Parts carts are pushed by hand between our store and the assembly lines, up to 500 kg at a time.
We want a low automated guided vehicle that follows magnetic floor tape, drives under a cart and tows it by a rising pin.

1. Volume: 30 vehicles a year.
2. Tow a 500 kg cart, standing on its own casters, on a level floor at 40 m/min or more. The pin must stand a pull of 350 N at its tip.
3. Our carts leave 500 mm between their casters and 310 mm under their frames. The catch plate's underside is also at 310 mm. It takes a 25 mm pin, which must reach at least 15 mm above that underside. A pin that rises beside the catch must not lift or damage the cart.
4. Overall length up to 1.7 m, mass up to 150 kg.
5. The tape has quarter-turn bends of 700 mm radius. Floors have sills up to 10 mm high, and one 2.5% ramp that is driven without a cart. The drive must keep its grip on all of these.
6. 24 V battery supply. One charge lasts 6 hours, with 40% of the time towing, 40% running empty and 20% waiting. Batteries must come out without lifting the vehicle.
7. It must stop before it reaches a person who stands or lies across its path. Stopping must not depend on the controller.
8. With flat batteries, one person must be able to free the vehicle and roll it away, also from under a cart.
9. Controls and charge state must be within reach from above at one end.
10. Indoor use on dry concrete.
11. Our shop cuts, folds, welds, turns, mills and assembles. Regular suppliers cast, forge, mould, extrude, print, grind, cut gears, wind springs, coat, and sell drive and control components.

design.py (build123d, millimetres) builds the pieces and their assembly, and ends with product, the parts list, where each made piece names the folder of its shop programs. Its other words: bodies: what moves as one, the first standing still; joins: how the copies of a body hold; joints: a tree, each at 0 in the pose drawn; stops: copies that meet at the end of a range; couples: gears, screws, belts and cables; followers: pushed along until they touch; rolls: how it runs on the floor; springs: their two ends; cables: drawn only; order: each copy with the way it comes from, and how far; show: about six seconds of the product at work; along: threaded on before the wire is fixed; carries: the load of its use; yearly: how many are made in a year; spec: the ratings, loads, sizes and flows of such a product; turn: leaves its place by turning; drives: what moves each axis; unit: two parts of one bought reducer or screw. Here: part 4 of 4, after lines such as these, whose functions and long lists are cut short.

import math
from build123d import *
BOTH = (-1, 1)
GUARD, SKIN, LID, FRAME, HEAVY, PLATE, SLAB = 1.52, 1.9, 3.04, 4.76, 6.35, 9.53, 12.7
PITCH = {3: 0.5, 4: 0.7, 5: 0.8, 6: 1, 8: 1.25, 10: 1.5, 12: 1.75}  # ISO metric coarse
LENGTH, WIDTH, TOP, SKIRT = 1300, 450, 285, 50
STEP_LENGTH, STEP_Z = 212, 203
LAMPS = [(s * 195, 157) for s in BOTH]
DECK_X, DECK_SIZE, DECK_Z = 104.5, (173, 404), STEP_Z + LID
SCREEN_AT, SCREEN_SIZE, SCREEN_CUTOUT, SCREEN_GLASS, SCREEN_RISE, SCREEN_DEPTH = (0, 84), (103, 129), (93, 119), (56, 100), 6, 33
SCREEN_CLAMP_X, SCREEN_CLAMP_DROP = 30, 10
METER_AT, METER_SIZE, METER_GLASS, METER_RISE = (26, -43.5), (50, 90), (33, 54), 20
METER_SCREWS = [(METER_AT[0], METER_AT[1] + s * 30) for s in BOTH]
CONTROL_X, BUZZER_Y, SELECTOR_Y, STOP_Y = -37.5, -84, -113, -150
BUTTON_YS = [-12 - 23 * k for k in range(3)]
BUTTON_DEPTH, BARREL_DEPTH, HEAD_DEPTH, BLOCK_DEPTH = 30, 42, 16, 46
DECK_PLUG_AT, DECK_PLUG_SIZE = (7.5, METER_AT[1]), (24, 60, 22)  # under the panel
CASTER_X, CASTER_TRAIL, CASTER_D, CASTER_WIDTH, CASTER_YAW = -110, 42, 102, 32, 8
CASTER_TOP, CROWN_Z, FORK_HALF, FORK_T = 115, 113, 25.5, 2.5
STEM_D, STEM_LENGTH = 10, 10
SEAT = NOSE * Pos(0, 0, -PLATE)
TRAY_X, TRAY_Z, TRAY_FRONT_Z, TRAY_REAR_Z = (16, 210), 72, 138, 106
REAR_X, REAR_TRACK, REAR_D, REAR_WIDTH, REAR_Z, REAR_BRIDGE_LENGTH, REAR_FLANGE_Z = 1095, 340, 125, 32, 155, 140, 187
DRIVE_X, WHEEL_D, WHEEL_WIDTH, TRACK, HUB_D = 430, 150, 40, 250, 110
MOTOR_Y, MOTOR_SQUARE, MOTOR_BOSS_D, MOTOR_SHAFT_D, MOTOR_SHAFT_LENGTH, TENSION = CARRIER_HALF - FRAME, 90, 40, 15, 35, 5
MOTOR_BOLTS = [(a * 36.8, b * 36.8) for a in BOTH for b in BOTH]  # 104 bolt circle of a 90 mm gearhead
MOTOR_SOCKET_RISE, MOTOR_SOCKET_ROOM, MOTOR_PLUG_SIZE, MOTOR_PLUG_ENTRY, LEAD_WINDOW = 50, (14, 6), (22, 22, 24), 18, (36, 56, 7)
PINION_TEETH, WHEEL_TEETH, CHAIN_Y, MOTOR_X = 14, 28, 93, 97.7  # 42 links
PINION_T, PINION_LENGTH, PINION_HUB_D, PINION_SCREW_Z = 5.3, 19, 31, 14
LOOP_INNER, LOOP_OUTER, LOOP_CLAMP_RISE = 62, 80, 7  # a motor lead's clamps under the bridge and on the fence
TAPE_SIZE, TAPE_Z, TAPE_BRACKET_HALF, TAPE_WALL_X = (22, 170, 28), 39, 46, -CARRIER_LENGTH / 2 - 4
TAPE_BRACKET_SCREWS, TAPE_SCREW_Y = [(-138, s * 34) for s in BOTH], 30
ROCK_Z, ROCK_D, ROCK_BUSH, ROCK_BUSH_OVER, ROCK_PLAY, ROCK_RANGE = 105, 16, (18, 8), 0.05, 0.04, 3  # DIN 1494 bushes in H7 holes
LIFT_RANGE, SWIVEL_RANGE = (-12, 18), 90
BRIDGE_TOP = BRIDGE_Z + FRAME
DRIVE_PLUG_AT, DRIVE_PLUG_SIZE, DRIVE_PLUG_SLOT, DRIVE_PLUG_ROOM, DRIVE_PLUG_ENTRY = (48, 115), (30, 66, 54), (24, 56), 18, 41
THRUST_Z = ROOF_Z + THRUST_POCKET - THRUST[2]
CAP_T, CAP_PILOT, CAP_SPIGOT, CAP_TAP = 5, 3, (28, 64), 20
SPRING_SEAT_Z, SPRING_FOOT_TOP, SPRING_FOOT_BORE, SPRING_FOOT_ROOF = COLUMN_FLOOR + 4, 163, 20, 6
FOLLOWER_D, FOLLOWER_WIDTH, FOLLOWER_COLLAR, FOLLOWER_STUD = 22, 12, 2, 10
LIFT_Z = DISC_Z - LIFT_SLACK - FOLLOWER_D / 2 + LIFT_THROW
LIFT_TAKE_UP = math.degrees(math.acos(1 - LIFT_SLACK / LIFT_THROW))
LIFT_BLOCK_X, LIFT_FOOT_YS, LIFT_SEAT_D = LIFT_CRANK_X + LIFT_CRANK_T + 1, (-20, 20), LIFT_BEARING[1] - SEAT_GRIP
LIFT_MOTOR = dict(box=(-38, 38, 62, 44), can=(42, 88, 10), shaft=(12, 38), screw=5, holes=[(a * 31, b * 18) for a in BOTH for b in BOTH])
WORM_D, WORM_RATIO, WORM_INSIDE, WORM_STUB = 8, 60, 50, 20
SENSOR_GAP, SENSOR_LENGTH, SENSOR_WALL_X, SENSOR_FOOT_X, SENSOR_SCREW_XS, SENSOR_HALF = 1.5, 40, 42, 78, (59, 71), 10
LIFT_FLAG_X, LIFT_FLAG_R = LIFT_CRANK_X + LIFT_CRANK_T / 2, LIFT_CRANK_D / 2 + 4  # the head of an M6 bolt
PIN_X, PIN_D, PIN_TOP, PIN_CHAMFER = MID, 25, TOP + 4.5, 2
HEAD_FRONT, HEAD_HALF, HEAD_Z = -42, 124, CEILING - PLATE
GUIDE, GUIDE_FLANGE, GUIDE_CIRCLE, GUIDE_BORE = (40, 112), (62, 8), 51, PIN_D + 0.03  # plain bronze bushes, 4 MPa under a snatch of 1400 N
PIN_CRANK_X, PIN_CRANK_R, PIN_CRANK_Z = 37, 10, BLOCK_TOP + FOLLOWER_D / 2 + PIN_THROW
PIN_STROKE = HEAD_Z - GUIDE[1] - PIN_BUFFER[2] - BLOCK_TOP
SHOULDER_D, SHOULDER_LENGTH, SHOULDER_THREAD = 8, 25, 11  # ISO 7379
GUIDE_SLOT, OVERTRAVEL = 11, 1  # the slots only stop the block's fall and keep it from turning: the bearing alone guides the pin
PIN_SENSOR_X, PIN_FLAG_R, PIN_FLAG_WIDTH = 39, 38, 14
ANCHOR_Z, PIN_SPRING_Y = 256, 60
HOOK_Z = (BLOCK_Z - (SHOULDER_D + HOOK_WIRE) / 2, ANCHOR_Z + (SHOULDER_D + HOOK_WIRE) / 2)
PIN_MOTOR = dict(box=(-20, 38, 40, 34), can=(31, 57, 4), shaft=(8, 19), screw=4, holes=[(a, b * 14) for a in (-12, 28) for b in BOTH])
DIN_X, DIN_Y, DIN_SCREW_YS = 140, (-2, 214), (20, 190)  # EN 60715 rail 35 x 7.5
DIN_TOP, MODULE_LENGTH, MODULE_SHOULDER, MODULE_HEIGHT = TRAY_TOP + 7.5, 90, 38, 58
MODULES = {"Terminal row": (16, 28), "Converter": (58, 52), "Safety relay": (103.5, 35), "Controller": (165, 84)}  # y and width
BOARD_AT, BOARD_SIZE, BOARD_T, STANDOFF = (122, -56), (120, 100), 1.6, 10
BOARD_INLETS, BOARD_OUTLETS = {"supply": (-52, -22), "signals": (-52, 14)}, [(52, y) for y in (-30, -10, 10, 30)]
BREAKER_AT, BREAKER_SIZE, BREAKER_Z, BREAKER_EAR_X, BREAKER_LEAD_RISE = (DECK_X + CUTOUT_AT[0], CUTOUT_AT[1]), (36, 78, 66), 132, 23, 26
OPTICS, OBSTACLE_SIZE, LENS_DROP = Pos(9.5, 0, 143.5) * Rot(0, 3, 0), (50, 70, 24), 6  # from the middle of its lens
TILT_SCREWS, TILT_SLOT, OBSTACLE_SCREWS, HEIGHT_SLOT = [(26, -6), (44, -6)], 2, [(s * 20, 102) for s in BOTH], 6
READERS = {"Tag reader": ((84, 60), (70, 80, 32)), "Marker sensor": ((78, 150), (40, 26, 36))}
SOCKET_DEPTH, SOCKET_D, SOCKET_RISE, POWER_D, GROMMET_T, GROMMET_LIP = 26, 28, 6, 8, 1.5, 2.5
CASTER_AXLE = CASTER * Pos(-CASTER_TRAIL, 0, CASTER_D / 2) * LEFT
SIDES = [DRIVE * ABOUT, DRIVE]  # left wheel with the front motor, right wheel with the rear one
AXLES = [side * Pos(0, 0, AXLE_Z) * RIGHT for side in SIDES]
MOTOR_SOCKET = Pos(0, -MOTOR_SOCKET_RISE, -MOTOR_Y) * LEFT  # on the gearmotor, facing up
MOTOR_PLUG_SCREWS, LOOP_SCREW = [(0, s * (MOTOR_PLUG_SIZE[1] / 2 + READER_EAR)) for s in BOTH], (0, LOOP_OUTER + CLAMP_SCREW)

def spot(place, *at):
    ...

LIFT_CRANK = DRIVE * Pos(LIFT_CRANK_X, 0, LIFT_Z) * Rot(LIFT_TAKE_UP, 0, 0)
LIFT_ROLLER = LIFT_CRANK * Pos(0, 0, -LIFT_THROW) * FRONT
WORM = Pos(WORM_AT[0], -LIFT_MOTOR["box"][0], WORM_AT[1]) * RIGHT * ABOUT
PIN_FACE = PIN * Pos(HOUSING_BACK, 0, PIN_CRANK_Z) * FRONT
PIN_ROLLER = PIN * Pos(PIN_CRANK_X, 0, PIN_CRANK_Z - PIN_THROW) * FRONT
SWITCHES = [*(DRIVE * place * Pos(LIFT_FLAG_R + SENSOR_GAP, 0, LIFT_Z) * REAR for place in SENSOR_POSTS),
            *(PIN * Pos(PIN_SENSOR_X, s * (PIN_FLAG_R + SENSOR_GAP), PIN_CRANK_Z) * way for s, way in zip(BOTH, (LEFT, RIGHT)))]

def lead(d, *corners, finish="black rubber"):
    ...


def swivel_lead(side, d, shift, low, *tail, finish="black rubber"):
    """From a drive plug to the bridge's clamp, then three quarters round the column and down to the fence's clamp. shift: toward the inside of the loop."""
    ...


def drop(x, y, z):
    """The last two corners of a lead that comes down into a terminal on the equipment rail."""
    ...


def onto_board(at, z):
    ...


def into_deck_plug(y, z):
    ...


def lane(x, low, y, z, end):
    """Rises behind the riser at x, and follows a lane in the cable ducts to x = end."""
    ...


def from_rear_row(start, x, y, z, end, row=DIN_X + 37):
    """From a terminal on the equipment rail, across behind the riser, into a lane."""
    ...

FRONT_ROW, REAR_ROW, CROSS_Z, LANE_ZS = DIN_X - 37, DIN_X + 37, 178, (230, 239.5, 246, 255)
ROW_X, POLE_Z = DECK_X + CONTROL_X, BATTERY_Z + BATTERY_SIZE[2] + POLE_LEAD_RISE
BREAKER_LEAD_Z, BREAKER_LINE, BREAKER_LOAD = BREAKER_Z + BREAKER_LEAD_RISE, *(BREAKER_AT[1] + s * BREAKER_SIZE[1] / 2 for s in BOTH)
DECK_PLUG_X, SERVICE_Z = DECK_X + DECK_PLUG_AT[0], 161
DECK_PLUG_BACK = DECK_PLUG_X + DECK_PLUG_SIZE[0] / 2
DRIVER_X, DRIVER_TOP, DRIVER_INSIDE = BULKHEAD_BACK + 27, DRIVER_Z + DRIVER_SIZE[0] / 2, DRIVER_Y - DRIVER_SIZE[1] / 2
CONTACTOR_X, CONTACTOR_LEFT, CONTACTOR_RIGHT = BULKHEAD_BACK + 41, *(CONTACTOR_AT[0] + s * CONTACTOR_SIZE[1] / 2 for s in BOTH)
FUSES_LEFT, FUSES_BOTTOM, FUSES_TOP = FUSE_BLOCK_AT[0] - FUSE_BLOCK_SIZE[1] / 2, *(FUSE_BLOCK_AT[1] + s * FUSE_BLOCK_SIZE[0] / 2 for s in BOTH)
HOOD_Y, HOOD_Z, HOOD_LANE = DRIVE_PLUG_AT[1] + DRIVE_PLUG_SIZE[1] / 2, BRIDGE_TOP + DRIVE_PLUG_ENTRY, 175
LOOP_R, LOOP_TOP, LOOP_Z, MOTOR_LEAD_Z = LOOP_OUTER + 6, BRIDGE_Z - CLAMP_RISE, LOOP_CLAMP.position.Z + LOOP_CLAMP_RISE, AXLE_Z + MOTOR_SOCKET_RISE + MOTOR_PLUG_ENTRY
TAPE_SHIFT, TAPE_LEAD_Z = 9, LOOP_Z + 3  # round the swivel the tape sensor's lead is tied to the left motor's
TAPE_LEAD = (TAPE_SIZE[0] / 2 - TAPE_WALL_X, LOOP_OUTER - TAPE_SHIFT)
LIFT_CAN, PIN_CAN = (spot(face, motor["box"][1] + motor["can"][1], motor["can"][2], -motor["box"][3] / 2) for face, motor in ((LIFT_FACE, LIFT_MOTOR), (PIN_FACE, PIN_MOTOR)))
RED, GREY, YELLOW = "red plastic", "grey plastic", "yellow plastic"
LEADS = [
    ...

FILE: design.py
    lead(6, (DRIVER_X, 68, FUSES_BOTTOM), (DRIVER_X, 68, 165), (CONTACTOR_X, 30, 165), (CONTACTOR_X, -30, 165), (DRIVER_X - 5, -58, 165), (DRIVER_X - 5, -DRIVER_INSIDE, 165), finish=RED),
    lead(6, (DRIVER_X, 95, FUSES_BOTTOM), (DRIVER_X, 95, DRIVER_TOP), finish=RED),
    lead(6, *onto_board(BOARD_INLETS["supply"], 122)[::-1], (130, -99, 122), (219, -99, 122), *lane(219, 122, -203, LANE_ZS[3], DRIVER_X),
         (DRIVER_X, -140, 268), (DRIVER_X, 75, 268), (DRIVER_X, 75, FUSES_TOP), finish=RED),
    # Drivers to the drive plugs, and round the swivel to the motors
    *(lead(POWER_D, (DRIVER_X, s * HOOD_LANE, DRIVER_TOP), (DRIVER_X, s * HOOD_LANE, HOOD_Z), *((DRIVE_X + s * DRIVE_PLUG_AT[0] + 5, s * y, HOOD_Z) for y in (HOOD_LANE, HOOD_Y))) for s in BOTH),
    *(swivel_lead(side, POWER_D, 0, LOOP_Z, (20, LOOP_OUTER, LOOP_Z), (MOTOR_X, LOOP_OUTER, MOTOR_LEAD_Z), (MOTOR_X, MOTOR_PLUG_SIZE[1] / 2, MOTOR_LEAD_Z)) for side in SIDES),
    # Lift motor and pin motor
    lead(5, *onto_board(BOARD_OUTLETS[0], 128)[::-1], (231, -86, 128), *lane(231, 128, -198, LIFT_CAN[2], LIFT_CAN[0]), LIFT_CAN),
    lead(4, *onto_board(BOARD_OUTLETS[1], 118)[::-1], (226, -66, 118), *lane(226, 118, -194, LANE_ZS[3], PIN_CAN[0]), (*PIN_CAN[:2], LANE_ZS[3]), PIN_CAN),
    # Control rail: breaker, terminal row, converter, and on to the controller and the safety relay
    lead(5, (BREAKER_AT[0] + 9, BREAKER_LOAD, 170), (BREAKER_AT[0] + 9, -76, 170), (198, -76, 170), (198, -30, 170), *drop(REAR_ROW, 10, 170)),
    lead(4, *drop(FRONT_ROW, 22, 140)[::-1], *drop(FRONT_ROW, 58, 140), finish=RED),
    lead(4, *drop(REAR_ROW, 44, 147)[::-1], *drop(REAR_ROW, 127, 147), finish=RED),
    lead(4, *drop(REAR_ROW, 58, 140)[::-1], *drop(REAR_ROW, 94, 140), finish=RED),
    # Safety relay: the obstacle sensor's stop contacts, the contactor's coil and mirror contact, the enable of one driver and on to the other, and its status to the controller
    lead(4, spot(OPTICS, OBSTACLE_SIZE[0], 20, -1), (75, 20, 140), (75, 92, 140), *drop(FRONT_ROW, 92, 140), finish=YELLOW),
    lead(5, *from_rear_row(112, 236, -205, LANE_ZS[2], DRIVER_X, REAR_ROW + 5), (DRIVER_X, -150, LANE_ZS[1]), (DRIVER_X, CONTACTOR_LEFT, LANE_ZS[1]), finish=YELLOW),
    lead(4, *drop(REAR_ROW + 5, 118, 166)[::-1], (226, 118, 166), *lane(226, 166, 209, LANE_ZS[0], 698), (DRIVER_X, 187, LANE_ZS[0]), (DRIVER_X, 187, DRIVER_TOP), finish=YELLOW),
    lead(4, *((DRIVER_X - 5, s * DRIVER_INSIDE, 108) for s in BOTH), finish=YELLOW),
    lead(4, *drop(REAR_ROW - 7, 105, 140)[::-1], *drop(REAR_ROW - 7, 133, 140), finish=YELLOW),
    # On the deck: buttons, buzzer, selector, stop button, meter and touchscreen to the deck plug
    *(lead(4, (ROW_X, y, DECK_Z - BUTTON_DEPTH), (ROW_X, y, 160), *into_deck_plug(end, 160), finish=colour) for y, end, colour in zip(BUTTON_YS, (-20, -35, -50), (YELLOW, GREY, GREY))),
    lead(4, (ROW_X, BUZZER_Y, DECK_Z - BARREL_DEPTH), (ROW_X, BUZZER_Y, 149), *into_deck_plug(-57, 149)),
    lead(4, (ROW_X, SELECTOR_Y, STEP_Z - BLOCK_DEPTH), (ROW_X, SELECTOR_Y, 142), *into_deck_plug(-63, 142), finish=GREY),
    lead(4, (ROW_X, STOP_Y, STEP_Z - BLOCK_DEPTH), (ROW_X, STOP_Y, 137), (ROW_X + 10, -108, 137), *into_deck_plug(-70, 137), finish=YELLOW),
    lead(4, (DECK_X + METER_AT[0], METER_AT[1], DECK_Z), (DECK_X + METER_AT[0], METER_AT[1], 166), *into_deck_plug(METER_AT[1], 166)),
    lead(5, (DECK_PLUG_X, SCREEN_AT[1] - (SCREEN_CUTOUT[1] - 1) / 2, 187), (DECK_PLUG_X, DECK_PLUG_AT[1] + DECK_PLUG_SIZE[1] / 2, 187), finish=GREY),
    # From the deck plug, three service loops let the deck be lifted 250 and unplugged: to the controller (buttons, selector, touchscreen),
    # to the safety relay (stop button, reset button) and to the terminal row (meter, buzzer)
    *(lead(d, (DECK_PLUG_BACK, -20 - 8 * k, 187), (148 + 7 * k, -20 - 8 * k, 187), (148 + 7 * k, 15, SERVICE_Z), (148 + 7 * k, 166 + 7 * k, SERVICE_Z), (70 - 7 * k, 166 + 7 * k, SERVICE_Z),
           (70 - 7 * k, end, SERVICE_Z), *drop(FRONT_ROW, end, SERVICE_Z), finish=colour) for k, (d, end, colour) in enumerate(((5, 132, GREY), (5, 100, YELLOW), (4, 10, "black rubber")))),
    # Output board: commands and control rail from the controller; buzzer and lamps
    lead(5, (DIN_X, 135, DIN_TOP + MODULE_HEIGHT), (DIN_X, 135, 164), (DIN_X, 10, 164), (DIN_X, -20, 132), *onto_board(BOARD_INLETS["signals"], 125), finish=GREY),
    lead(4, *drop(REAR_ROW - 7, 22, 140)[::-1], *onto_board(BOARD_OUTLETS[2], 140)),
    lead(4, (BARREL_DEPTH, *LAMPS[0]), (62, *LAMPS[0]), (62, LAMPS[0][0], 115), (62, -60, 115), *onto_board((BOARD_OUTLETS[3][0], BOARD_OUTLETS[3][1] - 2.5), 115)),
    lead(4, (BARREL_DEPTH, *LAMPS[1]), (62, *LAMPS[1]), (62, LAMPS[1][0], 115), (62, -14, 115), *onto_board((BOARD_OUTLETS[3][0], BOARD_OUTLETS[3][1] + 2.5), 115)),
    # Obstacle sensor, tag reader, marker sensor and tape sensor to the controller
    lead(4, spot(OPTICS, OBSTACLE_SIZE[0], 20, -12), (75, 20, 128), (75, 135, 119), (DIN_X - MODULE_LENGTH / 2, 135, 119), finish=GREY),
    lead(4, (*READERS["Tag reader"][0], TRAY_Z), (*READERS["Tag reader"][0], 112), (76, 170, 112), (DIN_X - MODULE_LENGTH / 2, 170, 112), finish=GREY),
    lead(4, (*READERS["Marker sensor"][0], TRAY_Z), (*READERS["Marker sensor"][0], 98), (DIN_X - MODULE_LENGTH / 2, READERS["Marker sensor"][0][1], 98), finish=GREY),
    lead(4, *from_rear_row(163, 261, -165, HOOD_Z, DRIVE_X - DRIVE_PLUG_AT[0] - 7), (DRIVE_X - DRIVE_PLUG_AT[0] - 7, -HOOD_Y, HOOD_Z), finish=GREY),
    swivel_lead(SIDES[0], 4, TAPE_SHIFT, TAPE_LEAD_Z, (*TAPE_LEAD, TAPE_LEAD_Z), (*TAPE_LEAD, TAPE_Z + TAPE_SIZE[2] / 2), finish=GREY),
    # Speed, run and creep to the drivers; the lift crank's and the pin crank's switches
    *(lead(4, *from_rear_row(start, 251, y, LANE_ZS[1], 698), (726, s * 185, LANE_ZS[1]), (726, s * 185, DRIVER_TOP), finish=GREY) for s, start, y in zip(BOTH, (151, 203), (-197, 203))),
    *(lead(4, *from_rear_row(start, 241, y, LANE_ZS[2], DRIVE_X + LIFT_FLAG_X + 8), spot(place, 0, 0, SENSOR_LENGTH + 20), spot(place, 0, 0, SENSOR_LENGTH), finish=GREY)
      for place, start, y in zip(SWITCHES[:2], (139, 190), (-191, 190))),
    *(lead(4, *from_rear_row(start, 256, y, LANE_ZS[1], end), *slant, (PIN_X + PIN_SENSOR_X, s * 130, LANE_ZS[1]), (PIN_X + PIN_SENSOR_X, s * 130, PIN_CRANK_Z), spot(place, 0, 0, SENSOR_LENGTH), finish=GREY)
      for s, place, start, y, end, slant in zip(BOTH, SWITCHES[2:], (157, 197), (-190, 197), (520, 685.5), ([(560, -160, LANE_ZS[1])], []))),
]


# ---- Lists for the product

def some(name, first, count=1):
    return [f"{name}-{first + k}" for k in range(count)]


def every(name, count):
    return some(name, 1, count)


def put(copies, way=None, travel=30, **more):
    return {"put": [copies] if isinstance(copies, str) else copies, **({"from": list(way), "travel": travel} if way else {}), **more}


def made(name, material, finish):
    return {name: {"folder": name.lower().replace(" ", "_"), "material": material, "finish": finish}}


def bought(name, finish, material, grams, *threads, **more):
    return {"bought": name, "finish": finish, "material": material, "grams": grams, **({"threads": list(threads)} if threads else {}), **more}


def thread(male, d, start, end, pitch=None):
    return {"male": male, "d": d, "pitch": pitch or PITCH[d], "from": list(start), "to": list(end)}


def tapped(d, spots, depth):
    return [thread(False, d, (x, y, 0), (x, y, depth)) for x, y in spots]


def hinge(name, on, moves, at, axis, **more):
    return {"name": name, "type": "hinge", "on": on, "moves": moves, "at": list(at), "axis": list(axis), **more}


X, Y, Z, NX, NY, NZ = (1, 0, 0), (0, 1, 0), (0, 0, 1), (-1, 0, 0), (0, -1, 0), (0, 0, -1)
NOSE_UP, NOSE_DOWN = (tuple(Plane(SEAT).z_dir * s) for s in (1, -1))
S235, DC01, C45, TURNING, ALUMINIUM = "mild steel S235", "steel DC01", "steel C45", "free-cutting steel 11SMnPb30", "aluminium 6061-T6"
WHITE, BLACK, FRAME_GREY, NOSE_BLACK, ZINC, BLACKED = "#e9eaf2 paint", "black paint", "dark grey paint", "#23241f paint", "zinc steel", "blackened steel"
ANODISED = "#141416 anodised"
CASTER_NAME, REAR_NAME = "swivel caster 102 x 32, rubber tyre, M10 x 10 stem, 100 kg", "rigid caster 125 x 32, polyurethane, 250 kg"
DRIVE_NAME = "brushless geared motor 24 V 100 W, 90 mm frame, gearbox 15:1, 200 rpm, with Hall sensors, socket and spring-applied brake 0.2 N m"
LIFT_NAME = "geared motor 24 V 40 W, 6 rpm, 21 N m, with a self-locking worm gearbox 60:1 as its last stage, worm shaft led out"
PIN_NAME = "worm geared motor 24 V 15 W, 20 rpm, 3 N m, self-locking"
FOLLOWER_NAME, THRUST_NAME = "cam follower 22 x 12 with a short M10 x 12 screw-in stud", "thrust ball bearing 51104"
CRANK_BEARING_NAME = "double-row angular contact ball bearing 3204-2RS, 20 x 47 x 20.6"
WHEEL_BEARING_NAME = "deep groove ball bearing 6204-2RS, 20 x 47 x 14"
SCREEN_NAME, METER_NAME = "4.3 inch touchscreen panel 24 V 3 W", "battery meter 6.5 to 100 V with LCD"
BUTTON_NAME, STOP_NAME, LAMP_NAME = "square push button 16 mm, 24 V 3 A", "twist-release emergency stop head 22 mm", "amber LED indicator lamp 22 mm, 24 V 0.5 W"
BREAKER_NAME = "two-pole DC circuit breaker 32 A, main switch"
BARREL_THREAD = thread(True, 22, (0, 0, -1), (0, 0, -HEAD_DEPTH), 1)
SIDE_NAMES = ("left", "right")
FRAME_PIECES = ["Front tray-1", "Bulkhead-1", "Battery floor-1", "Rear bridge-1"]
LOCKED = [
    *((f"{screw}-{k + 1}", f"{piece}-{k // each + 1}") for screw, piece, count, each in (
        ("Sprocket screw", "Hub", 8, 4), ("Motor bolt", "Drive motor", 8, 4), ("Pinion set screw", "Pinion", 2, 1), ("Axle bolt", "Axle", 2, 2),
        ("Guide screw", "Pin block", 2, 2), ("Caster bolt", "Nose plate", 2, 2)) for k in range(count)),
    ("Caster stem-1", "Caster seat-1"), ("Rocking pin set screw-1", "Column-1"), ("Lift crank set screw-1", "Lift crank-1"), ("Roller stud-1", "Lift crank-1"),
    ("Lift flag-1", "Lift crank-1"), ("Draw bolt-1", "Spring cap-1"), *((copy, "Column-1") for copy in every("Disc screw", 8)),
    ("Hand shaft screw-1", "Hand shaft-1"), ("Hand shaft set screw-1", "Hand shaft-1"), ("Pin set screw-1", "Pin block-1"), ("Pin crank set screw-1", "Pin crank-1"), ("Roller stud-2", "Pin crank-1"),
]
SCREWS = {
    "ISO4762 M4x8": ["Obstacle sensor screw", "Tilt screw", "Reader screw", "Bulkhead screw", "Sensor bracket screw", "Tray lock screw", "Drive plug screw"], "ISO4762 M4x16": ["Screen clamp screw"],
    "ISO4762 M5x12": ["Sprocket screw"], "ISO4762 M5x16": ["Linear bearing screw"], "ISO4762 M5x35": ["Lift motor screw"], "ISO4762 M6x12": ["Sleeve screw"],
    "ISO4762 M6x16": ["Housing bolt"], "ISO4762 M8x20": ["Rear caster bolt"], "ISO4762 M8x16": ["Nose bolt", "Bridge bolt", "Hand shaft screw"],
    "ISO7380 M3x6": ["Board screw"], "ISO7380 M3x10": ["Meter screw"], "ISO7380 M4x8": ["Tape sensor screw", "Loop clamp screw"], "ISO7380 M8x16": ["Post foot screw", "Lift block screw"],
    "ISO7380 M4x6": ["Guard screw", "Pan screw", "Tape bracket screw", "Rail screw", "Stand screw", "Cable clamp screw"],
    "ISO7380 M4x10": ["Breaker screw", "Motor plug screw"], "ISO7380 M4x12": ["Door screw"], "ISO7380 M5x8": ["Long handle screw"], "ISO7380 M5x10": ["Short handle screw"],
    "ISO7380 M6x10": ["Ring screw"], "ISO10642 M4x12": ["Pin motor screw"], "ISO10642 M8x20": ["Post screw"], "ISO4017 M6x16": ["Motor bolt"],
    "ISO4017 M8x20": ["Caster bolt", "Axle bolt"], "ISO4026 M5x8": ["Pinion set screw", "Pin crank set screw"], "ISO4026 M6x12": ["Pin set screw"],
    "ISO4026 M6x6": ["Rocking pin set screw"], "ISO4026 M6x16": ["Lift crank set screw"], "ISO7089 M6": ["Motor washer"], "ISO4032 M5": ["Tray nut", "Strap nut", "Deck nut", "Pocket nut"], "ISO4035 M8x1": ["Limit switch nut"],
    "ISO4026 M5x5": ["Hand shaft set screw"], "STUD M5x18": ["Tray stud"], "ISO4032 M6": ["Anchor nut"], "ISO7040 M8": ["Rear caster nut"], "CLINCH M6": ["Housing nut"],
    "CLINCH M4": ["Hatch nut", "Panel nut", "Stand nut", "Pan nut", "Loop clamp nut"], "STUD M5x12": ["Strap stud", "Out-stop stud", "Deck stud"], "DIN6799 12": ["Rocking pin clip"],
    "ISO10642 M4x16": ["Disc screw"], "ISO4017 M6x10": ["Lift flag"], "ISO4017 M6x25": ["Jack bolt"], "ISO4035 M6": ["Jack nut"], "ISO4017 M8x110": ["Draw bolt"],
}


def wheel_copies(n):
    return [f"Hub-{n}", f"Drive tyre-{n}", f"Wheel sprocket-{n}", f"Hub retaining ring-{n}", *some("Wheel bearing outer", 2 * n - 1, 2), *some("Sprocket screw", 4 * n - 3, 4)]


def wheel_steps(n, out, inward, end):
    """Fits one side of the drive unit: gearmotor, pinion, wheel, chain and guard."""
    return [
        {"group": f"jack {n}", "steps": [put(f"Jack bolt-{n}"), put(f"Jack nut-{n}", tuple(-v for v in end), 20)]}, put(f"@jack {n}", end, 130), put(f"Carrier grommet-{n}", Z, 10),
        put([f"Drive motor-{n}", f"Drive motor shaft-{n}"], end, 110), put(some("Slide bush", 2 * n - 1, 2), out, 10), put(some("Motor washer", 2 * n - 1, 2), out), put(some("Motor bolt", 4 * n - 3, 4), out),
        put(f"Pinion key-{n}", end, 10), put(f"Pinion-{n}", out), put(f"Pinion set screw-{n}", Z, 12), put(f"Axle spacer-{n}", out, 65),
        {"group": f"wheel {n}", "steps": [
            put(f"Hub-{n}"), put(f"Drive tyre-{n}", out, 45), *(put([f"Wheel bearing inner-{k}", f"Wheel bearing outer-{k}"], out, 40) for k in (2 * n - 1, 2 * n)),
            put(f"Hub retaining ring-{n}", out, 12), put(f"Wheel sprocket-{n}", inward, 10), put(some("Sprocket screw", 4 * n - 3, 4), inward, 15)]},
        put(f"@wheel {n}", out, 70), put(f"End washer-{n}", out, 10), put(f"Axle bolt-{n}", out), put(f"Chain-{n}", in_place="wound"),
        {"group": f"guard {n}", "steps": [put(f"Chain guard-{n}"), put(f"Lead fence-{n}", Z), put(some("Pan nut", 2 * n - 1, 2), Z, 5), put(f"Loop clamp nut-{n}", NZ, 5)]}, put(f"@guard {n}", Z, 120), put(some("Guard screw", 2 * n - 1, 2), Z, 10),
        put(f"Chain pan-{n}", NZ, 140), put(some("Pan screw", 2 * n - 1, 2), NZ, 10), put(f"Loop clamp-{n}", Z, 20), put(f"Loop clamp screw-{n}", Z, 20),
        put(f"Motor plug-{n}", Z, 40), put(some("Motor plug screw", 2 * n - 1, 2), Z, 30),
    ]


def handle_steps(first):
    return [put(some("Short handle", first, 2), Z, 10), put(some("Short handle screw", 2 * first - 1, 4), NZ, 12)]


product = {
    "name": "Towing automated guided vehicle",
    "yearly": 30,
    "pieces": {
        **{k: v for name in ("Shell skin", "Left side", "Right side", "Hatch", "Battery door") for k, v in made(name, DC01, WHITE).items()},
        **{k: v for name in ("Control panel", "Rear panel", "Hand pocket") for k, v in made(name, DC01, BLACK).items()},
        **{k: v for name in ("Short handle", "Long handle") for k, v in made(name, "cold-heading steel C10C", BLACK).items()},
        **{k: v for name in ("Nose plate", "Nose cheek", "Nose back") for k, v in made(name, S235, NOSE_BLACK).items()},
        **{k: v for name in ("Left rail", "Right rail", "Front tray", "Bridge ledge", "Bulkhead", "Battery floor", "Battery runner", "Rear bridge", "Drive bridge", "Carrier", "Carrier web")
           for k, v in made(name, S235, FRAME_GREY).items()},
        **{k: v for name in ("Chain guard", "Lead fence", "Chain pan", "Sensor bracket", "Battery tray", "Battery strap", "Breaker stand", "Obstacle bracket") for k, v in made(name, DC01, ZINC).items()},
        **{k: v for name in ("Pin housing", "Pin head", "Pin crank", "Top plate", "Post", "Sleeve", "Hub") for k, v in made(name, S235, ZINC).items()},
        **{k: v for name in ("Axle", "Rocking pin", "Column", "Lift disc", "Lift crank", "Pin block", "Wheel sprocket") for k, v in made(name, C45, BLACKED).items()},
        **{k: v for name in ("Axle spacer", "End washer", "Spring cap", "Spring foot") for k, v in made(name, TURNING, ZINC).items()},
        **{k: v for name in ("Main spring", "Pin spring") for k, v in made(name, "spring steel", "steel").items()},
        **made("Ring bracket", ALUMINIUM, ANODISED), **made("Caster seat", ALUMINIUM, ANODISED), **made("Lift block", ALUMINIUM, "aluminium"),
        **made("Tape bracket", "aluminium 5052-H32", "aluminium"),  # not magnetic
        **made("Window", "acrylic", "#0c1014 plastic"), **made("Battery mat", "rubber", "black rubber"), **made("Output board", "FR4", "green plastic"),
        **made("Hand shaft", TURNING, BLACKED), **made("Tow pin", "hardened shaft steel", "steel"), **made("Pin flange", "stainless steel 304", "stainless steel"),

        **{name: {"bought": size} for size, names in SCREWS.items() for name in names},
        "Shell screw": {"bought": "ISO7380 M4x8", "finish": WHITE}, "Hatch screw": {"bought": "ISO10642 M4x8", "finish": WHITE}, "Panel screw": {"bought": "ISO10642 M4x8", "finish": BLACKED},
        "Flange screw": {"bought": "ISO7380 M5x16", "finish": "stainless steel"},
        "Out-stop screw": bought("knurled thumb screw DIN 464 M6 x 12", ZINC, "steel", 27, thread(True, 6, (0, 0, 0), (0, 0, -12))),
        "Pocket stud": bought("capacitor-discharge weld stud M5 x 10, without flange", "steel", "steel", 2, thread(True, 5, (0, 0, 0), (0, 0, 10))),
        "Slide bush": bought("flanged steel spacer 6.2 x 10 x 5, flange 16 x 1.6", ZINC, "steel", 4),
        "Wheel bearing inner": bought(WHEEL_BEARING_NAME, "steel", "steel", 35), "Wheel bearing outer": bought(WHEEL_BEARING_NAME, "steel", "steel", 75),
        "Lift bearing inner": bought(CRANK_BEARING_NAME, "steel", "steel", 50), "Lift bearing outer": bought(CRANK_BEARING_NAME, "steel", "steel", 110),
        **{name: bought("shoulder screw ISO 7379 8 x 25, M6", BLACKED, "steel", 16, thread(True, 6, (0, 0, 0), (0, 0, -SHOULDER_THREAD))) for name in ("Guide screw", "Spring anchor")},
        "Standoff": bought("hexagon standoff M3 x 10, male and female", "brass", "brass", 2, thread(True, 3, (0, 0, 0), (0, 0, -4.5)), thread(False, 3, (0, 0, STANDOFF), (0, 0, STANDOFF - 7))),
        "Hub retaining ring": bought("internal circlip DIN 472 47", BLACKED, "spring steel", 7, flexible=True),
        "Pin retaining ring": bought("external circlip DIN 471 20", BLACKED, "spring steel", 1.3),
        "Pinion key": bought("parallel key DIN 6885 A 5 x 5 x 16", "steel", "steel", 3), "Lift key": bought("parallel key DIN 6885 A 4 x 4 x 25", "steel", "steel", 3),

        "Caster stem": bought(CASTER_NAME, ZINC, "steel", 70, thread(True, STEM_D, (0, 0, CASTER_TOP), (0, 0, CASTER_TOP + STEM_LENGTH))),
        "Caster fork": bought(CASTER_NAME, ZINC, "steel", 230), "Caster centre": bought(CASTER_NAME, ZINC, "steel", 170),
        "Caster tyre": bought(CASTER_NAME, "black rubber", "rubber", 150), "Caster cap": bought(CASTER_NAME, "#a8403c plastic", "PP", 3),
        "Rear fork": bought(REAR_NAME, ZINC, "steel", 600), "Rear wheel": bought(REAR_NAME, "black plastic", "polyurethane", 650),
        "Drive tyre": bought("polyurethane tyre 150 x 40 on a steel band, bore 110 H7", "#d8892b rubber", "polyurethane", 650),
        "Drive motor": bought(DRIVE_NAME, "#2a2c30 paint", "aluminium", 2900, *tapped(6, MOTOR_BOLTS, -14),
                              *(thread(False, 4, spot(MOTOR_SOCKET, x, y), spot(MOTOR_SOCKET, x, y, -8)) for x, y in MOTOR_PLUG_SCREWS)),
        "Drive motor shaft": bought(DRIVE_NAME, "steel", "steel", 90),
        "Pinion": bought("sprocket 06B-1, 14 teeth, bore 15 with keyway", BLACKED, "steel", 100, thread(False, 5, (0, -PINION_HUB_D / 2, PINION_SCREW_Z), (0, -MOTOR_SHAFT_D / 2, PINION_SCREW_Z))),
        "Chain": bought("roller chain 06B-1, 42 links", BLACKED, "steel", 165),
        "Rocking bush": bought("wrapped plain bush 16 x 18 x 8", "bronze", "bronze", 3), "Column bush": bought("oil-free wrapped bronze bush, PTFE-lined, 60 x 65 x 70", "bronze", "bronze", 280),
        "Thrust shaft washer": bought(THRUST_NAME, "steel", "steel", 25), "Thrust housing washer": bought(THRUST_NAME, "steel", "steel", 13),
        "Swivel buffer": bought("rubber sleeve 16 x 24", "black rubber", "rubber", 25),
        "Pin buffer": bought("polyurethane rubber buffer ring 24.5 x 36 x 10, 80 Shore A", "#d8892b rubber", "rubber", 7),
        "Lift motor": bought(LIFT_NAME, ZINC, "steel", 1150, *tapped(5, LIFT_MOTOR["holes"], -12)), "Lift motor shaft": bought(LIFT_NAME, "steel", "steel", 45),
        "Lift worm": bought(LIFT_NAME, "steel", "steel", 27),
        "Pin motor": bought(PIN_NAME, ZINC, "steel", 350, *tapped(4, PIN_MOTOR["holes"], -12)), "Pin motor shaft": bought(PIN_NAME, "steel", "steel", 15),
        "Roller stud": bought(FOLLOWER_NAME, "steel", "steel", 22, thread(True, FOLLOWER_STUD, (0, 0, 0), (0, 0, -12))), "Roller": bought(FOLLOWER_NAME, "steel", "steel", 23),
        "Linear bearing": bought("flanged linear plain bearing 25 x 40 x 112, with two oil-free bronze bushes", "bronze", "bronze", 620), "Pin wiper": bought("felt wiper ring 24 x 33 x 5", "grey felt", "felt", 1),
        "Raised cap": bought("snap-in cap for a 22 mm hole", "black plastic", "PA6", 3), "Blanking plug": bought("snap-in blanking plug for a 22 mm hole", "#202020 plastic", "PA6", 1),

        "Touchscreen": bought(SCREEN_NAME, "#2b2c2f plastic", "ABS", 230, *(thread(False, 4, (a * SCREEN_CLAMP_X, b * (SCREEN_CUTOUT[1] - 1) / 2, -LID - SCREEN_CLAMP_DROP),
                              (a * SCREEN_CLAMP_X, b * ((SCREEN_CUTOUT[1] - 1) / 2 - 12), -LID - SCREEN_CLAMP_DROP)) for a in BOTH for b in BOTH)),
        "Touchscreen glass": bought(SCREEN_NAME, "#66758a plastic", "glass", 30), "Screen clamp": bought("panel fixing clamp", "black plastic", "PA6", 2),
        "Battery meter": bought(METER_NAME, "#1d1e22 plastic", "ABS", 70, *tapped(3, [(x - METER_AT[0], y - METER_AT[1]) for x, y in METER_SCREWS], 8)),
        "Meter glass": bought(METER_NAME, "#6d7564 plastic", "glass", 8),
        "Button": bought(BUTTON_NAME, "black plastic", "PA6", 9, thread(True, 16, (0, 0, -1), (0, 0, -BUTTON_DEPTH), 1)),
        "Green cap": bought(BUTTON_NAME, "#19c23a plastic", "PC", 1), "Red cap": bought(BUTTON_NAME, "#e0302a plastic", "PC", 1),
        "Button nut": bought("ring nut M16 x 1", "black plastic", "PA6", 1, thread(False, 16, (0, 0, 0), (0, 0, 4), 1)),
        **{name: bought("ring nut M22 x 1", "black plastic", "PA6", 2, thread(False, 22, (0, 0, 0), (0, 0, 6), 1)) for name in ("Ring nut", "Lamp nut")},
        "Buzzer": bought("flashing buzzer 22 mm, 24 V 0.5 W", "#8f1c22 plastic", "PC", 20, thread(True, 22, (0, 0, -1), (0, 0, -BARREL_DEPTH), 1)),
        "Selector": bought("spring-return selector head 22 mm", "black plastic", "PA6", 20, BARREL_THREAD),
        "Stop button": bought(STOP_NAME, "black plastic", "PA6", 20, BARREL_THREAD), "Stop knob": bought(STOP_NAME, "#b81c1c plastic", "PC", 12),
        "Contact block": bought("two-pole switch contact block 24 V 6 A with M22 collar", "dark grey plastic", "PA6", 35, thread(False, 22, (0, 0, 0), (0, 0, 16), 1)),
        "Lamp": bought(LAMP_NAME, "black plastic", "PA6", 15, thread(True, 22, (0, 0, -1), (0, 0, -BARREL_DEPTH), 1)), "Lamp lens": bought(LAMP_NAME, "#c9ab12 plastic", "PC", 5),
        "Charge socket": bought("three-pole charge socket 22 mm, 24 V 30 A, third pole for drive inhibit", "black plastic", "PA6", 25, thread(True, 22, (0, 0, -1), (0, 0, -SOCKET_DEPTH), 1)),
        "Socket cap": bought("rubber dust cap for a 28 mm socket", "black rubber", "rubber", 4), "Pole boot": bought("insulating rubber boot, bore 14", "black rubber", "rubber", 4),
        "Pack handle": bought("pull handle 10 x 96 x 36 with two flange feet, 500 N", ZINC, "steel", 115),
        "Fuse block": bought("three-way blade fuse block with cover: 15 A, 15 A and 7.5 A", "black plastic", "PA6", 80),
        "Drive plug": bought("keyed 16-way connector pair 16 A, bulkhead housing and side-entry hood", "grey paint", "aluminium", 140),
        "Motor plug": bought("keyed 12-way angled motor plug 16 A, for 8 mm high-flex cable", "black plastic", "PA6", 25),
        "Deck plug": bought("keyed 24-way connector pair 24 V 5 A, with spring terminals", "green plastic", "PA6", 40),
        "Limit switch": bought("inductive proximity sensor M8, 24 V, 2.5 mm", "chrome", "brass", 20, thread(True, 8, (0, 0, 0), (0, 0, SENSOR_LENGTH - 6), 1)),
        "Battery": bought("sealed lead gel battery 12 V 40 Ah", "#34363a plastic", "ABS", 12500),
        "Battery pad": bought("self-adhesive soft EPDM sponge strip 40 x 15, 80 long", "black rubber", "foam", 7),
        "Battery liner": bought("self-adhesive soft EPDM sponge strip 20 x 5, 150 long", "black rubber", "foam", 2),
        "Fuse holder": bought("fuse holder with 30 A fuse", "black plastic", "PA6", 45), "Battery plug": bought("keyed two-pole battery connector pair 50 A", "red plastic", "PC", 80),
        "Equipment rail": bought("top-hat rail EN 60715 35 x 7.5", ZINC, "steel", 75),
        "Terminal row": bought("rail terminal blocks 4 mm2, with 5 A control fuse", "grey plastic", "PA6", 90),
        "Converter": bought("DC-DC converter 24 V to 24 V 60 W", "dark grey plastic", "PC", 220),
        "Safety relay": bought("safety relay 24 V, two channels, two safety contacts, monitored reset with feedback loop, status contact", "yellow plastic", "PC", 180),
        "Controller": bought("programmable controller 24 V 6 W, 16 inputs, 12 outputs, RS-485", "#3a3d44 plastic", "PC", 300),
        "Main breaker": bought(BREAKER_NAME, "#2a2a2c plastic", "PA6", 220), "Breaker toggle": bought(BREAKER_NAME, "black plastic", "PA6", 3),
        "Obstacle sensor": bought("scanning infrared safety obstacle sensor 24 V 2 W, 3 m, two field sets, warning output, two fail-safe stop contacts", "black plastic", "PC", 200,
                                  *(thread(False, 4, (x, s * OBSTACLE_SIZE[1] / 2, z), (x, s * (OBSTACLE_SIZE[1] / 2 - 8), z)) for x, z in TILT_SCREWS for s in BOTH)),
        "Tag reader": bought("RFID tag reader 24 V 2 W", "#2a2a2c plastic", "ABS", 200), "Marker sensor": bought("magnetic marker sensor 24 V", "#2a2a2c plastic", "ABS", 60),
        "Tape sensor": bought("16-point magnetic guide sensor 24 V 1 W", ANODISED, "aluminium", 180,
                              *(thread(False, 4, (0, s * TAPE_SCREW_Y, 0), (-10, s * TAPE_SCREW_Y, 0)) for s in BOTH)),
        "Motor driver": bought("brushless motor driver 24 V 15 A with hard-wired enable, brake output, and a creep input for its second speed and torque limits", ANODISED, "aluminium", 300),
        "Contactor": bought("DC contactor 50 A, 24 V coil, with mirror contact", "light grey plastic", "PA6", 300),
        "Loop clamp": bought("low screw-down cable clamp for 8 mm cable", "black plastic", "PA6", 2),
        "Cable clamp": bought("screw-down cable clamp for 8 mm cable", "black plastic", "PA6", 2), "Door spacer": bought("spacer ring 4.3 x 10 x 5", ZINC, "steel", 2),
        **{name: bought("grommet edge strip for 5 mm plate", "black rubber", "rubber", 5) for name in ("Carrier grommet", "Bulkhead grommet")},
        "Cable duct": bought("self-adhesive slotted cable duct 30 x 36", "light grey plastic", "PVC", 25),
    },
    "bodies": {
        "frame": ["Left rail-1"],
        "caster fork": ["Caster fork-1"],
        "caster wheel": ["Caster centre-1", "Caster tyre-1", *every("Caster cap", 2)],
        "column": ["Column-1", "Lift disc-1", *every("Disc screw", 8), "Spring foot-1", "Rocking pin-1", "Rocking pin set screw-1", *every("Rocking pin clip", 2)],
        "spring seat": ["Spring cap-1", "Draw bolt-1", "Thrust shaft washer-1"],
        "carrier": ["Carrier-1", "Axle-1", "Tape bracket-1", "Tape sensor-1",
                    *(copy for name in ("Carrier web", "Axle spacer", "End washer", "Axle bolt", "Drive motor", "Chain", "Chain guard", "Chain pan", "Tape bracket screw", "Tape sensor screw", "Rocking bush",
                                        "Lead fence", "Jack bolt", "Jack nut", "Carrier grommet", "Motor plug", "Loop clamp", "Loop clamp nut", "Loop clamp screw")
                      for copy in every(name, 2)), *every("Wheel bearing inner", 4), *(copy for name in ("Guard screw", "Pan nut", "Pan screw", "Slide bush") for copy in every(name, 4)),
                    *every("Motor washer", 4), *every("Motor bolt", 8), *every("Motor plug screw", 4)],
        **{f"{side} wheel": wheel_copies(n) for n, side in enumerate(SIDE_NAMES, 1)},
        **{f"{side} pinion": [f"{name}-{n}" for name in ("Drive motor shaft", "Pinion", "Pinion key", "Pinion set screw")] for n, side in enumerate(SIDE_NAMES, 1)},
        **{f"{side} rear wheel": [f"Rear wheel-{n}"] for n, side in enumerate(SIDE_NAMES, 1)},
        "lift crank": ["Lift crank-1", "Lift motor shaft-1", "Lift key-1", "Lift crank set screw-1", "Lift flag-1", "Lift bearing inner-1", "Roller stud-1"],
        "hand shaft": ["Hand shaft-1", "Lift worm-1", "Hand shaft set screw-1", "Hand shaft screw-1"],
        "lift roller": ["Roller-1"],
        "pin crank": ["Pin crank-1", "Pin motor shaft-1", "Pin crank set screw-1", "Roller stud-2"],
        "pin roller": ["Roller-2"],
        "tow pin": ["Tow pin-1", "Pin buffer-1", "Pin block-1", "Pin retaining ring-1", "Pin set screw-1", *every("Guide screw", 2)],
    },
    "joins": [
        # MIG fillets in the frame, nose bracket, carrier and pin housing; TIG seams, ground flush, in the shell
        *([member, rail, "weld"] for member in FRAME_PIECES for rail in ("Left rail-1", "Right rail-1")),
        ["Bridge ledge-1", "Left rail-1", "weld"], ["Bridge ledge-2", "Right rail-1", "weld"],
        *([copy, "Battery floor-1", "weld"] for copy in every("Battery runner", 2)),  # floor and runners are welded from outside, clear of the tray's way
        *([f"Lead fence-{n}", f"Chain guard-{n}", "weld"] for n in (1, 2)),  # three spot welds each
        *([cheek, other, "weld"] for cheek in every("Nose cheek", 2) for other in ("Nose plate-1", "Nose back-1")),
        *([web, "Carrier-1", "weld"] for web in every("Carrier web", 2)), ["Pin head-1", "Pin housing-1", "weld"],
        ["Left side-1", "Shell skin-1", "weld"], ["Right side-1", "Shell skin-1", "weld"],
        *([copy, "Shell skin-1", "press"] for copy in every("Hatch nut", 4) + every("Panel nut", 8)),
        *([copy, "Breaker stand-1", "press"] for copy in every("Stand nut", 2)), *([f"Pan nut-{k}", f"Chain guard-{(k + 1) // 2}", "press"] for k in range(1, 5)),
        *([f"Loop clamp nut-{n}", f"Chain guard-{n}", "press"] for n in (1, 2)), *([copy, "Hatch-1", "weld"] for copy in every("Pocket stud", 2)),
        *([copy, "Pin housing-1", "press"] for copy in every("Housing nut", 4)),
        *([copy, "Battery tray-1", "press"] for copy in [*every("Tray stud", 2), "Out-stop stud-1"]), *([copy, "Battery strap-1", "press"] for copy in every("Strap stud", 8)),
        *([copy, "Control panel-1", "press"] for copy in every("Deck stud", 2)),
        *([f"Pole boot-{k}", f"Battery-{(k + 1) // 2}", "press"] for k in range(1, 5)), ["Socket cap-1", "Charge socket-1", "press"], ["Pin buffer-1", "Tow pin-1", "press"],
        *([copy, "Shell skin-1", "snap"] for copy in every("Raised cap", 2) + every("Blanking plug", 3)),
        *([screw, thread_in, "glue"] for screw, thread_in in LOCKED),  # medium thread locker, which a key undoes
        ["Touchscreen glass-1", "Touchscreen-1", "glue"], ["Window-1", "Shell skin-1", "glue"], ["Battery mat-1", "Battery tray-1", "glue"],
        *([copy, "Battery strap-1", "glue"] for copy in every("Battery pad", 2) + some("Battery liner", 5, 2)), *([copy, "Battery tray-1", "glue"] for copy in every("Battery liner", 4)),
        *([copy, "Left rail-1" if k < 2 else "Right rail-1", "glue"] for k, copy in enumerate(every("Cable duct", 4))),
        *([f"{name} grommet-{n}", plate, "snap"] for name, plate in (("Carrier", "Carrier-1"), ("Bulkhead", "Bulkhead-1")) for n in (1, 2)),
        *([f"{name}-1", "Equipment rail-1", "snap"] for name in MODULES),
        *([f"Drive tyre-{n}", f"Hub-{n}", "glue"] for n in (1, 2)),  # retaining compound between band and rim
        *([f"Hub retaining ring-{n}", f"Hub-{n}", "snap"] for n in (1, 2)), ["Pin retaining ring-1", "Tow pin-1", "snap"],
        *([f"Wheel bearing outer-{k}", f"Hub-{(k + 1) // 2}", "press"] for k in range(1, 5)),
        *([f"Rocking bush-{n}", f"Carrier web-{n}", "press"] for n in (1, 2)), ["Column bush-1", "Sleeve-1", "press"],
        *([copy, "Rocking pin-1", "snap"] for copy in every("Rocking pin clip", 2)),
        ["Lift bearing outer-1", "Lift block-1", "press"], ["Lift bearing inner-1", "Lift crank-1", "press"],
    ],
    "joints": [
        hinge("caster swivel", "frame", "caster fork", (CASTER_X, 0, CROWN_Z), Z),
        hinge("caster wheel", "caster fork", "caster wheel", CASTER_AXLE.position, -Plane(CASTER_AXLE).z_dir),
        {"name": "drive", "type": "turn-slide", "on": "frame", "moves": "column", "at": [DRIVE_X, 0, BRIDGE_TOP], "axis": Z, "range": {"slide": LIFT_RANGE, "turn": [-SWIVEL_RANGE, SWIVEL_RANGE]}},
        hinge("spring seat", "frame", "spring seat", (DRIVE_X, 0, THRUST_Z + 7), Z),
        hinge("rock", "column", "carrier", (DRIVE_X, 0, ROCK_Z), X, range=[-ROCK_RANGE, ROCK_RANGE], after={"drive.slide": 7}),  # one wheel over a 13 mm step raises the column
        *(hinge(f"{side} wheel", "carrier", f"{side} wheel", spot(axle, 0, 0, TRACK / 2), Y) for side, axle in zip(SIDE_NAMES, AXLES)),
        *(hinge(f"{side} pinion", "carrier", f"{side} pinion", spot(axle, MOTOR_X, 0, MOTOR_Y), Y) for side, axle in zip(SIDE_NAMES, AXLES)),
        *(hinge(f"{side} rear wheel", "frame", f"{side} rear wheel", (REAR_X, s * REAR_TRACK / 2, REAR_D / 2), Y) for side, s in zip(SIDE_NAMES, BOTH)),
        hinge("lift crank", "frame", "lift crank", (DRIVE_X + LIFT_BLOCK_X, 0, LIFT_Z), X),
        hinge("hand shaft", "frame", "hand shaft", WORM.position, Y),
        hinge("lift roller", "lift crank", "lift roller", spot(LIFT_ROLLER, 0, 0, 8), X),
        hinge("pin crank", "frame", "pin crank", PIN_FACE.position, X),
        hinge("pin roller", "pin crank", "pin roller", spot(PIN_ROLLER, 0, 0, 8), X),
        {"name": "tow pin", "type": "slide", "on": "frame", "moves": "tow pin", "at": [PIN_X, 0, HEAD_Z - GUIDE[1] / 2], "axis": Z, "range": [-OVERTRAVEL, PIN_STROKE]},
    ],
    "stops": [
        {"joint": "drive.slide", "at": LIFT_RANGE[0], "between": ["Lift disc-1", "Sleeve-1"]}, {"joint": "drive.slide", "at": LIFT_RANGE[1], "between": ["Lift disc-1", "Top plate-1"]},
        {"joint": "drive.turn", "at": SWIVEL_RANGE, "between": ["Lift disc-1", "Swivel buffer-1"]}, {"joint": "drive.turn", "at": -SWIVEL_RANGE, "between": ["Lift disc-1", "Swivel buffer-2"]},
        *({"joint": "rock", "at": s * ROCK_RANGE, "between": ["Carrier-1", "Column-1"]} for s in BOTH),
        {"joint": "tow pin", "at": -OVERTRAVEL, "between": ["Guide screw-1", "Pin housing-1"]}, {"joint": "tow pin", "at": PIN_STROKE, "between": ["Pin buffer-1", "Linear bearing-1"]},
    ],
    "couples": [
        *({"follows": f"{side} pinion", "drive": f"{side} wheel", "between": [f"Pinion-{n}", f"Wheel sprocket-{n}"], "belt": f"Chain-{n}", "ratio": WHEEL_TEETH / PINION_TEETH}
          for n, side in enumerate(SIDE_NAMES, 1)),
        {"follows": "hand shaft", "drive": "lift crank", "between": ["Lift worm-1", "Lift motor shaft-1"], "ratio": WORM_RATIO, "unit": True},
    ],
    "followers": [{"joint": "tow pin", "between": ["Pin block-1", "Roller-2"], "toward": 1}, {"joint": "drive.slide", "between": ["Lift disc-1", "Roller-1"], "toward": -1}],
    "springs": [
        {"copy": "Main spring-1", "from": ["column", [DRIVE_X, 0, SPRING_SEAT_Z]], "to": ["spring seat", [DRIVE_X, 0, THRUST_Z - CAP_T]]},
        *({"copy": f"Pin spring-{n}", "from": ["tow pin", [PIN_X, s * PIN_SPRING_Y, HOOK_Z[0]]], "to": ["frame", [PIN_X, s * PIN_SPRING_Y, HOOK_Z[1]]]}
          for n, s in enumerate(BOTH, 1)),
    ],
    "drives": [
        # 0.32 N m at 3000 rpm through 15:1 and 2:1 at 80%: 200 N of pull rated, 350 N peak, 47 m/min
        *({"joint": f"{side} wheel", "by": [f"Drive motor-{n}", f"Drive motor shaft-{n}"], "rated": 7.6, "peak": 13, "speed": 600, "brake": True} for n, side in enumerate(SIDE_NAMES, 1)),
        # In bends the creep line holds the drivers to 200 N, and the brakes give no more: on the 600 radius that leans on the rear wheels
        # with 48 N m after a quarter turn and 77 after a half turn, of the 84 that they bear
        # Spring, weight and bush friction ask 12 N m of the lift crank; the two springs ask 1.9 N m of the pin crank
        {"joint": "lift crank", "by": ["Lift motor-1", "Lift motor shaft-1"], "rated": 21, "peak": 30, "speed": 36},
        {"joint": "pin crank", "by": ["Pin motor-1", "Pin motor shaft-1"], "rated": 3, "peak": 6, "speed": 120},
    ],
    "rolls": {"along": NX, "wheels": [["left wheel", "Drive tyre-1"], ["right wheel", "Drive tyre-2"],
                                      ["left rear wheel", "Rear wheel-1"], ["right rear wheel", "Rear wheel-2"], ["caster wheel", "Caster tyre-1"]]},
    "carries": [{"on": ["Tow pin-1"], "newtons": 350, "way": X}],
    "cables": LEADS,
    "order": [
        # Frame
        put("Left rail-1"), put([*FRAME_PIECES, "Bridge ledge-1"], Y), {"group": "right rail", "steps": [put("Right rail-1"), put("Bridge ledge-2", NY)]}, put("@right rail", Y, 40),
        put(every("Battery runner", 2), Z),
        *(put([f"Rear fork-{n}", f"Rear wheel-{n}"], NZ) for n in (1, 2)), put(every("Rear caster bolt", 8), NZ, 25), put(every("Rear caster nut", 8), path=[[0, 0, 35], [45, 0, 0], [0, 0, 120]]),
        # Nose
        {"group": "nose", "steps": [
            put("Nose back-1"), put(every("Nose cheek", 2), NX), put("Nose plate-1", NOSE_UP), put("Caster seat-1", NOSE_DOWN, 10), put(every("Caster bolt", 2), NOSE_DOWN, 22),
            put(["Caster stem-1", "Caster fork-1", "Caster centre-1", "Caster tyre-1", *every("Caster cap", 2)], NZ, 15)]},
        put("@nose", NX), put(every("Nose bolt", 4), X, 20),
        # Tow pin unit
        {"group": "pin unit", "steps": [
            put("Pin housing-1"), put("Pin head-1", Z), put(every("Housing nut", 4), NX, 5), put(["Pin motor-1", "Pin motor shaft-1"], X), put(every("Pin motor screw", 4), NX, 15),
            put("Pin crank-1", NX, 20), put("Pin crank set screw-1", Z, 12), put(["Roller stud-2", "Roller-2"], NX, 15),
            put("Linear bearing-1", NX, 70), put(every("Linear bearing screw", 4), NZ, 20), put("Tow pin-1", Z, 210), put("Pin buffer-1", NZ, 40), put("Pin block-1", NZ, 40),
            put("Pin retaining ring-1", NZ, 15), put("Pin set screw-1", NX, 20), put("Guide screw-1", NY), put("Guide screw-2", Y), put("Spring anchor-1", NY), put("Spring anchor-2", Y),
            put("Anchor nut-1", Y, 8), put("Anchor nut-2", NY, 8), put("Pin spring-1", NY, 25), put("Pin spring-2", Y, 25),  # stretched and hooked over
            put("Limit switch-3", NY, 10), put("Limit switch nut-3", NY, 40), put("Limit switch-4", Y, 10), put("Limit switch nut-4", Y, 40)]},
        put("@pin unit", path=[[-41, 0, 0], [0, 0, 230]]), put(every("Housing bolt", 4), X, 20),
        # Drive unit
        {"group": "carrier", "steps": [
            put("Carrier-1"), put(every("Carrier web", 2), NZ, 110), put("Rocking bush-1", NX, 125), put("Rocking bush-2", X, 125), put("Column-1", Z, 55),
            put("Rocking pin-1", X, 200), put(every("Rocking pin clip", 2), NZ, 95), put("Rocking pin set screw-1", NZ, 75), put("Axle-1", Y, 230),
            *wheel_steps(1, NY, Y, NX), *wheel_steps(2, Y, NY, X),
            {"group": "tape sensor", "steps": [put("Tape bracket-1"), put("Tape sensor-1", NX, 10), put(every("Tape sensor screw", 2), X, 12)]},
            put("@tape sensor", NX, 40), put(every("Tape bracket screw", 2), Z, 10)]},
        {"group": "drive unit", "steps": [
            put("Drive bridge-1"), {"group": "sleeve", "steps": [put("Sleeve-1"), put("Column bush-1", Z, 60)]}, put("@sleeve", Z), put(every("Sleeve screw", 6), NZ, 25),
            put(some("Cable clamp", 3, 2), NZ), put(some("Cable clamp screw", 3, 2), NZ, 10), put(every("Post", 4), Z), put(every("Post foot screw", 4), NZ, 20),
            {"group": "lift gear", "steps": [
                put("Lift block-1"), put(["Lift bearing inner-1", "Lift bearing outer-1"], NX, 25),
                put("Lift crank-1", NX, 40),  # pressed in with the inner ring backed through the block; its bore then centres the gearmotor
                {"group": "lift motor", "steps": [
                    put(["Lift motor-1", "Lift motor shaft-1", "Lift worm-1"]), put("Lift key-1", Plane(LIFT_CRANK).z_dir, 8),
                    put("Hand shaft-1", Y, 25), put("Hand shaft set screw-1", Z, 10), put("Hand shaft screw-1", Y, 20)]},
                put("@lift motor", X, 45), put(every("Lift motor screw", 4), NX, 40),
                put("Lift crank set screw-1", Plane(LIFT_CRANK).z_dir, 25), put("Lift flag-1", Plane(LIFT_CRANK).y_dir, 15), put(["Roller stud-1", "Roller-1"], NX, 15)]},
            put("@lift gear", Z, 80), put(every("Lift block screw", 2), NZ, 20), put(every("Sensor bracket", 2), Z, 80), put(every("Sensor bracket screw", 4), Z, 12),
            put("Limit switch-1", NY, 15), put("Limit switch nut-1", NY, 36), put("Limit switch-2", Y, 15), put("Limit switch nut-2", Y, 36),
            put("@carrier", NZ, 90), put(every("Drive plug", 2), Z), put(every("Drive plug screw", 4), Z, 12), put(every("Swivel buffer", 2), Z, 90),
            {"group": "spring cartridge", "steps": [put("Spring foot-1"), put("Main spring-1", Z, 45), put("Spring cap-1", Z, 70), put("Draw bolt-1", NZ, 130)]},
            put("@spring cartridge", Z, 160), put("Lift disc-1", Z, 45), put(every("Disc screw", 8), Z, 20),
            put(["Thrust shaft washer-1", "Thrust housing washer-1"], Z, 10), put("Top plate-1", Z, 10), put(every("Post screw", 4), Z, 25)]},
        put("@drive unit", NZ, 260), put(every("Bridge bolt", 6), NZ, 20),
        # Electrics; the leads are laid before the shell goes on, and the decks and the pack are plugged in as they are fitted
        {"group": "obstacle sensor", "steps": [put("Obstacle bracket-1"), put("Obstacle sensor-1", Z), put(every("Tilt screw", 2), NY, 10), put(some("Tilt screw", 3, 2), Y, 10)]},
        put("@obstacle sensor", X), put(every("Obstacle sensor screw", 2), path=[[50, 0, 0], [0, 0, 200]]), put(["Tag reader-1", "Marker sensor-1"], NZ), put(every("Reader screw", 4), NZ, 12),
        put("Equipment rail-1", Z), put(every("Rail screw", 2), Z, 12),
        put([f"{name}-1" for name in MODULES], Z, 140),
        put(every("Standoff", 4), Z, 10), put("Output board-1", Z), put(every("Board screw", 4), Z, 10),
        {"group": "breaker", "steps": [put("Breaker stand-1"), put(every("Stand nut", 2), NZ, 5), put(["Main breaker-1", "Breaker toggle-1"], Z), put(every("Breaker screw", 2), Z, 15)]},
        put("@breaker", Z, 60), put(every("Stand screw", 2), Z, 10),
        *(put(copies, path=[[60, 0, 0], [0, -s * 20, 0], [0, 0, 200]]) for n, (s, unit) in enumerate(zip(BOTH, ("Contactor-1", "Fuse block-1")), 1)
          for copies in ([f"Motor driver-{n}", unit], some("Bulkhead screw", 2 * n - 1, 2) + some("Bulkhead screw", 2 * n + 3, 2))),
        put(some("Cable clamp", 5, 2), NX, 20), put(some("Cable clamp screw", 5, 2), NX, 10),
        put(every("Bulkhead grommet", 2), X, 10), put(every("Cable duct", 2) + every("Cable clamp", 2), Y, 20), put(every("Cable clamp screw", 2), Y, 10), put(some("Cable duct", 3, 2), path=[[0, -30, 0], [0, 0, 100]]),
        # Shell
        {"group": "shell", "steps": [
            put("Shell skin-1"), put("Left side-1", NY), put("Right side-1", Y), put(every("Hatch nut", 4) + every("Panel nut", 8), NZ, 5), put("Window-1", X, 10),
            put("Long handle-1", Z, 10), put(every("Long handle screw", 2), NZ, 12),
            *(put([f"Lamp-{n}", f"Lamp lens-{n}"], NX, 50) for n in (1, 2)), put(every("Lamp nut", 2), X, 45),
            put([*every("Raised cap", 2), "Blanking plug-1"], Z, 10), put(some("Blanking plug", 2, 2), NX, 10)]},
        put("@shell", Z, 260), put(every("Shell screw", 14), Z, 12), put("Pin wiper-1", Z, 10), put("Pin flange-1", Z, 10), put(every("Flange screw", 6), Z, 20),
        {"group": "control deck", "steps": [
            put("Control panel-1"), put(every("Deck stud", 2), Z, 15), put("Deck plug-1", NZ, 15), put(every("Deck nut", 2), NZ, 10),
            *handle_steps(1), put(["Touchscreen-1", "Touchscreen glass-1"], Z, 40), put(every("Screen clamp", 4), NZ, 35),
            put(every("Screen clamp screw", 2), NY, 18), put(some("Screen clamp screw", 3, 2), Y, 18), put(["Battery meter-1", "Meter glass-1"], Z, 10), put(every("Meter screw", 2), NZ, 12),
            *(put([f"Button-{n}", cap], Z, 35) for n, cap in enumerate([*every("Green cap", 2), "Red cap-1"], 1)), put(every("Button nut", 3), NZ, 32),
            put(["Buzzer-1", "Selector-1"], Z, 45), put(["Stop button-1", "Stop knob-1"], Z, 20), put("Ring nut-1", NZ, 45), put(every("Contact block", 2), NZ, 20)]},
        {"group": "rear deck", "steps": [put("Rear panel-1"), *handle_steps(3), put("Charge socket-1", Z), put("Ring nut-2", NZ), put("Socket cap-1", Z, 10)]},
        put("@control deck", Z, 60), put("@rear deck", Z, 40), put(every("Panel screw", 8), Z, 12),
        put(every("Ring bracket", 2), Z, 70), put(every("Ring screw", 4), path=[[85, 0, 0], [0, 0, 70]]),
        # Batteries
        {"group": "battery pack", "steps": [
            put("Battery tray-1"), put(every("Tray stud", 2), NZ, 15), put("Out-stop stud-1", X, 15), put("Battery mat-1", Z), put(every("Battery liner", 4), Z),
            put("Battery-1", Z, 40), put("Battery-2", Z, 180),
            {"group": "strap", "steps": [
                put("Battery strap-1"), put(every("Strap stud", 2), Y, 15), put(some("Strap stud", 3, 6), NY, 15), put(every("Battery pad", 2), NZ, 20), put(some("Battery liner", 5, 2), NZ, 140),
                put("Pack handle-1", NY, 15), put(every("Strap nut", 2), NY, 10), put("Pack handle-2", Y, 15), put(some("Strap nut", 3, 2), Y, 10)]},
            put("@strap", Z, 190), put(every("Tray nut", 2), Z, 16), put(["Fuse holder-1", "Battery plug-1"], Y, 15), put(some("Strap nut", 5, 4), Y, 10), put(every("Pole boot", 4), Z, 15)]},
        put("@battery pack", Y, 450), put("Out-stop screw-1", NX, 20), put(every("Tray lock screw", 2), Z, 12), put(every("Door spacer", 4), Y, 8), put("Battery door-1", Y, 10), put(every("Door screw", 4), Y, 15),
        {"group": "hatch", "steps": [put("Hatch-1"), put(every("Pocket stud", 2), NZ, 10), put("Hand pocket-1", NZ, 15), put(every("Pocket nut", 2), NZ, 12)]},
        put("@hatch", Z, 40), put(every("Hatch screw", 4), Z, 12),
    ],
    "show": [
        {"move": {"roll": 350, "caster swivel": 180 - CASTER_YAW}, "seconds": 1.2},
        {"move": {"pin crank": 180}, "seconds": 1.5},
        {"move": {"roll": 900, "drive.turn": 25}, "seconds": 1.5},
        {"move": {"pin crank": 360, "drive.turn": 0}, "seconds": 1.5},
        {"move": {"lift crank": 180 - LIFT_TAKE_UP}, "seconds": 1.2},
    ],
    # A shift tows for 40% of the time (7.4 A), runs empty for 40% (2.9 A) and waits for 20% (0.7 A): 4.3 A, so 80% of 40 Ah lasts 7 hours
    "spec": {"grams": 122000, "size": [None, WIDTH, None], "volts": 24, "run_hours": 6, "loads": [{"on": "Tow pin-1", "newtons": 350, "way": X, "at": [PIN_X, 0, PIN_TOP]}]},
}
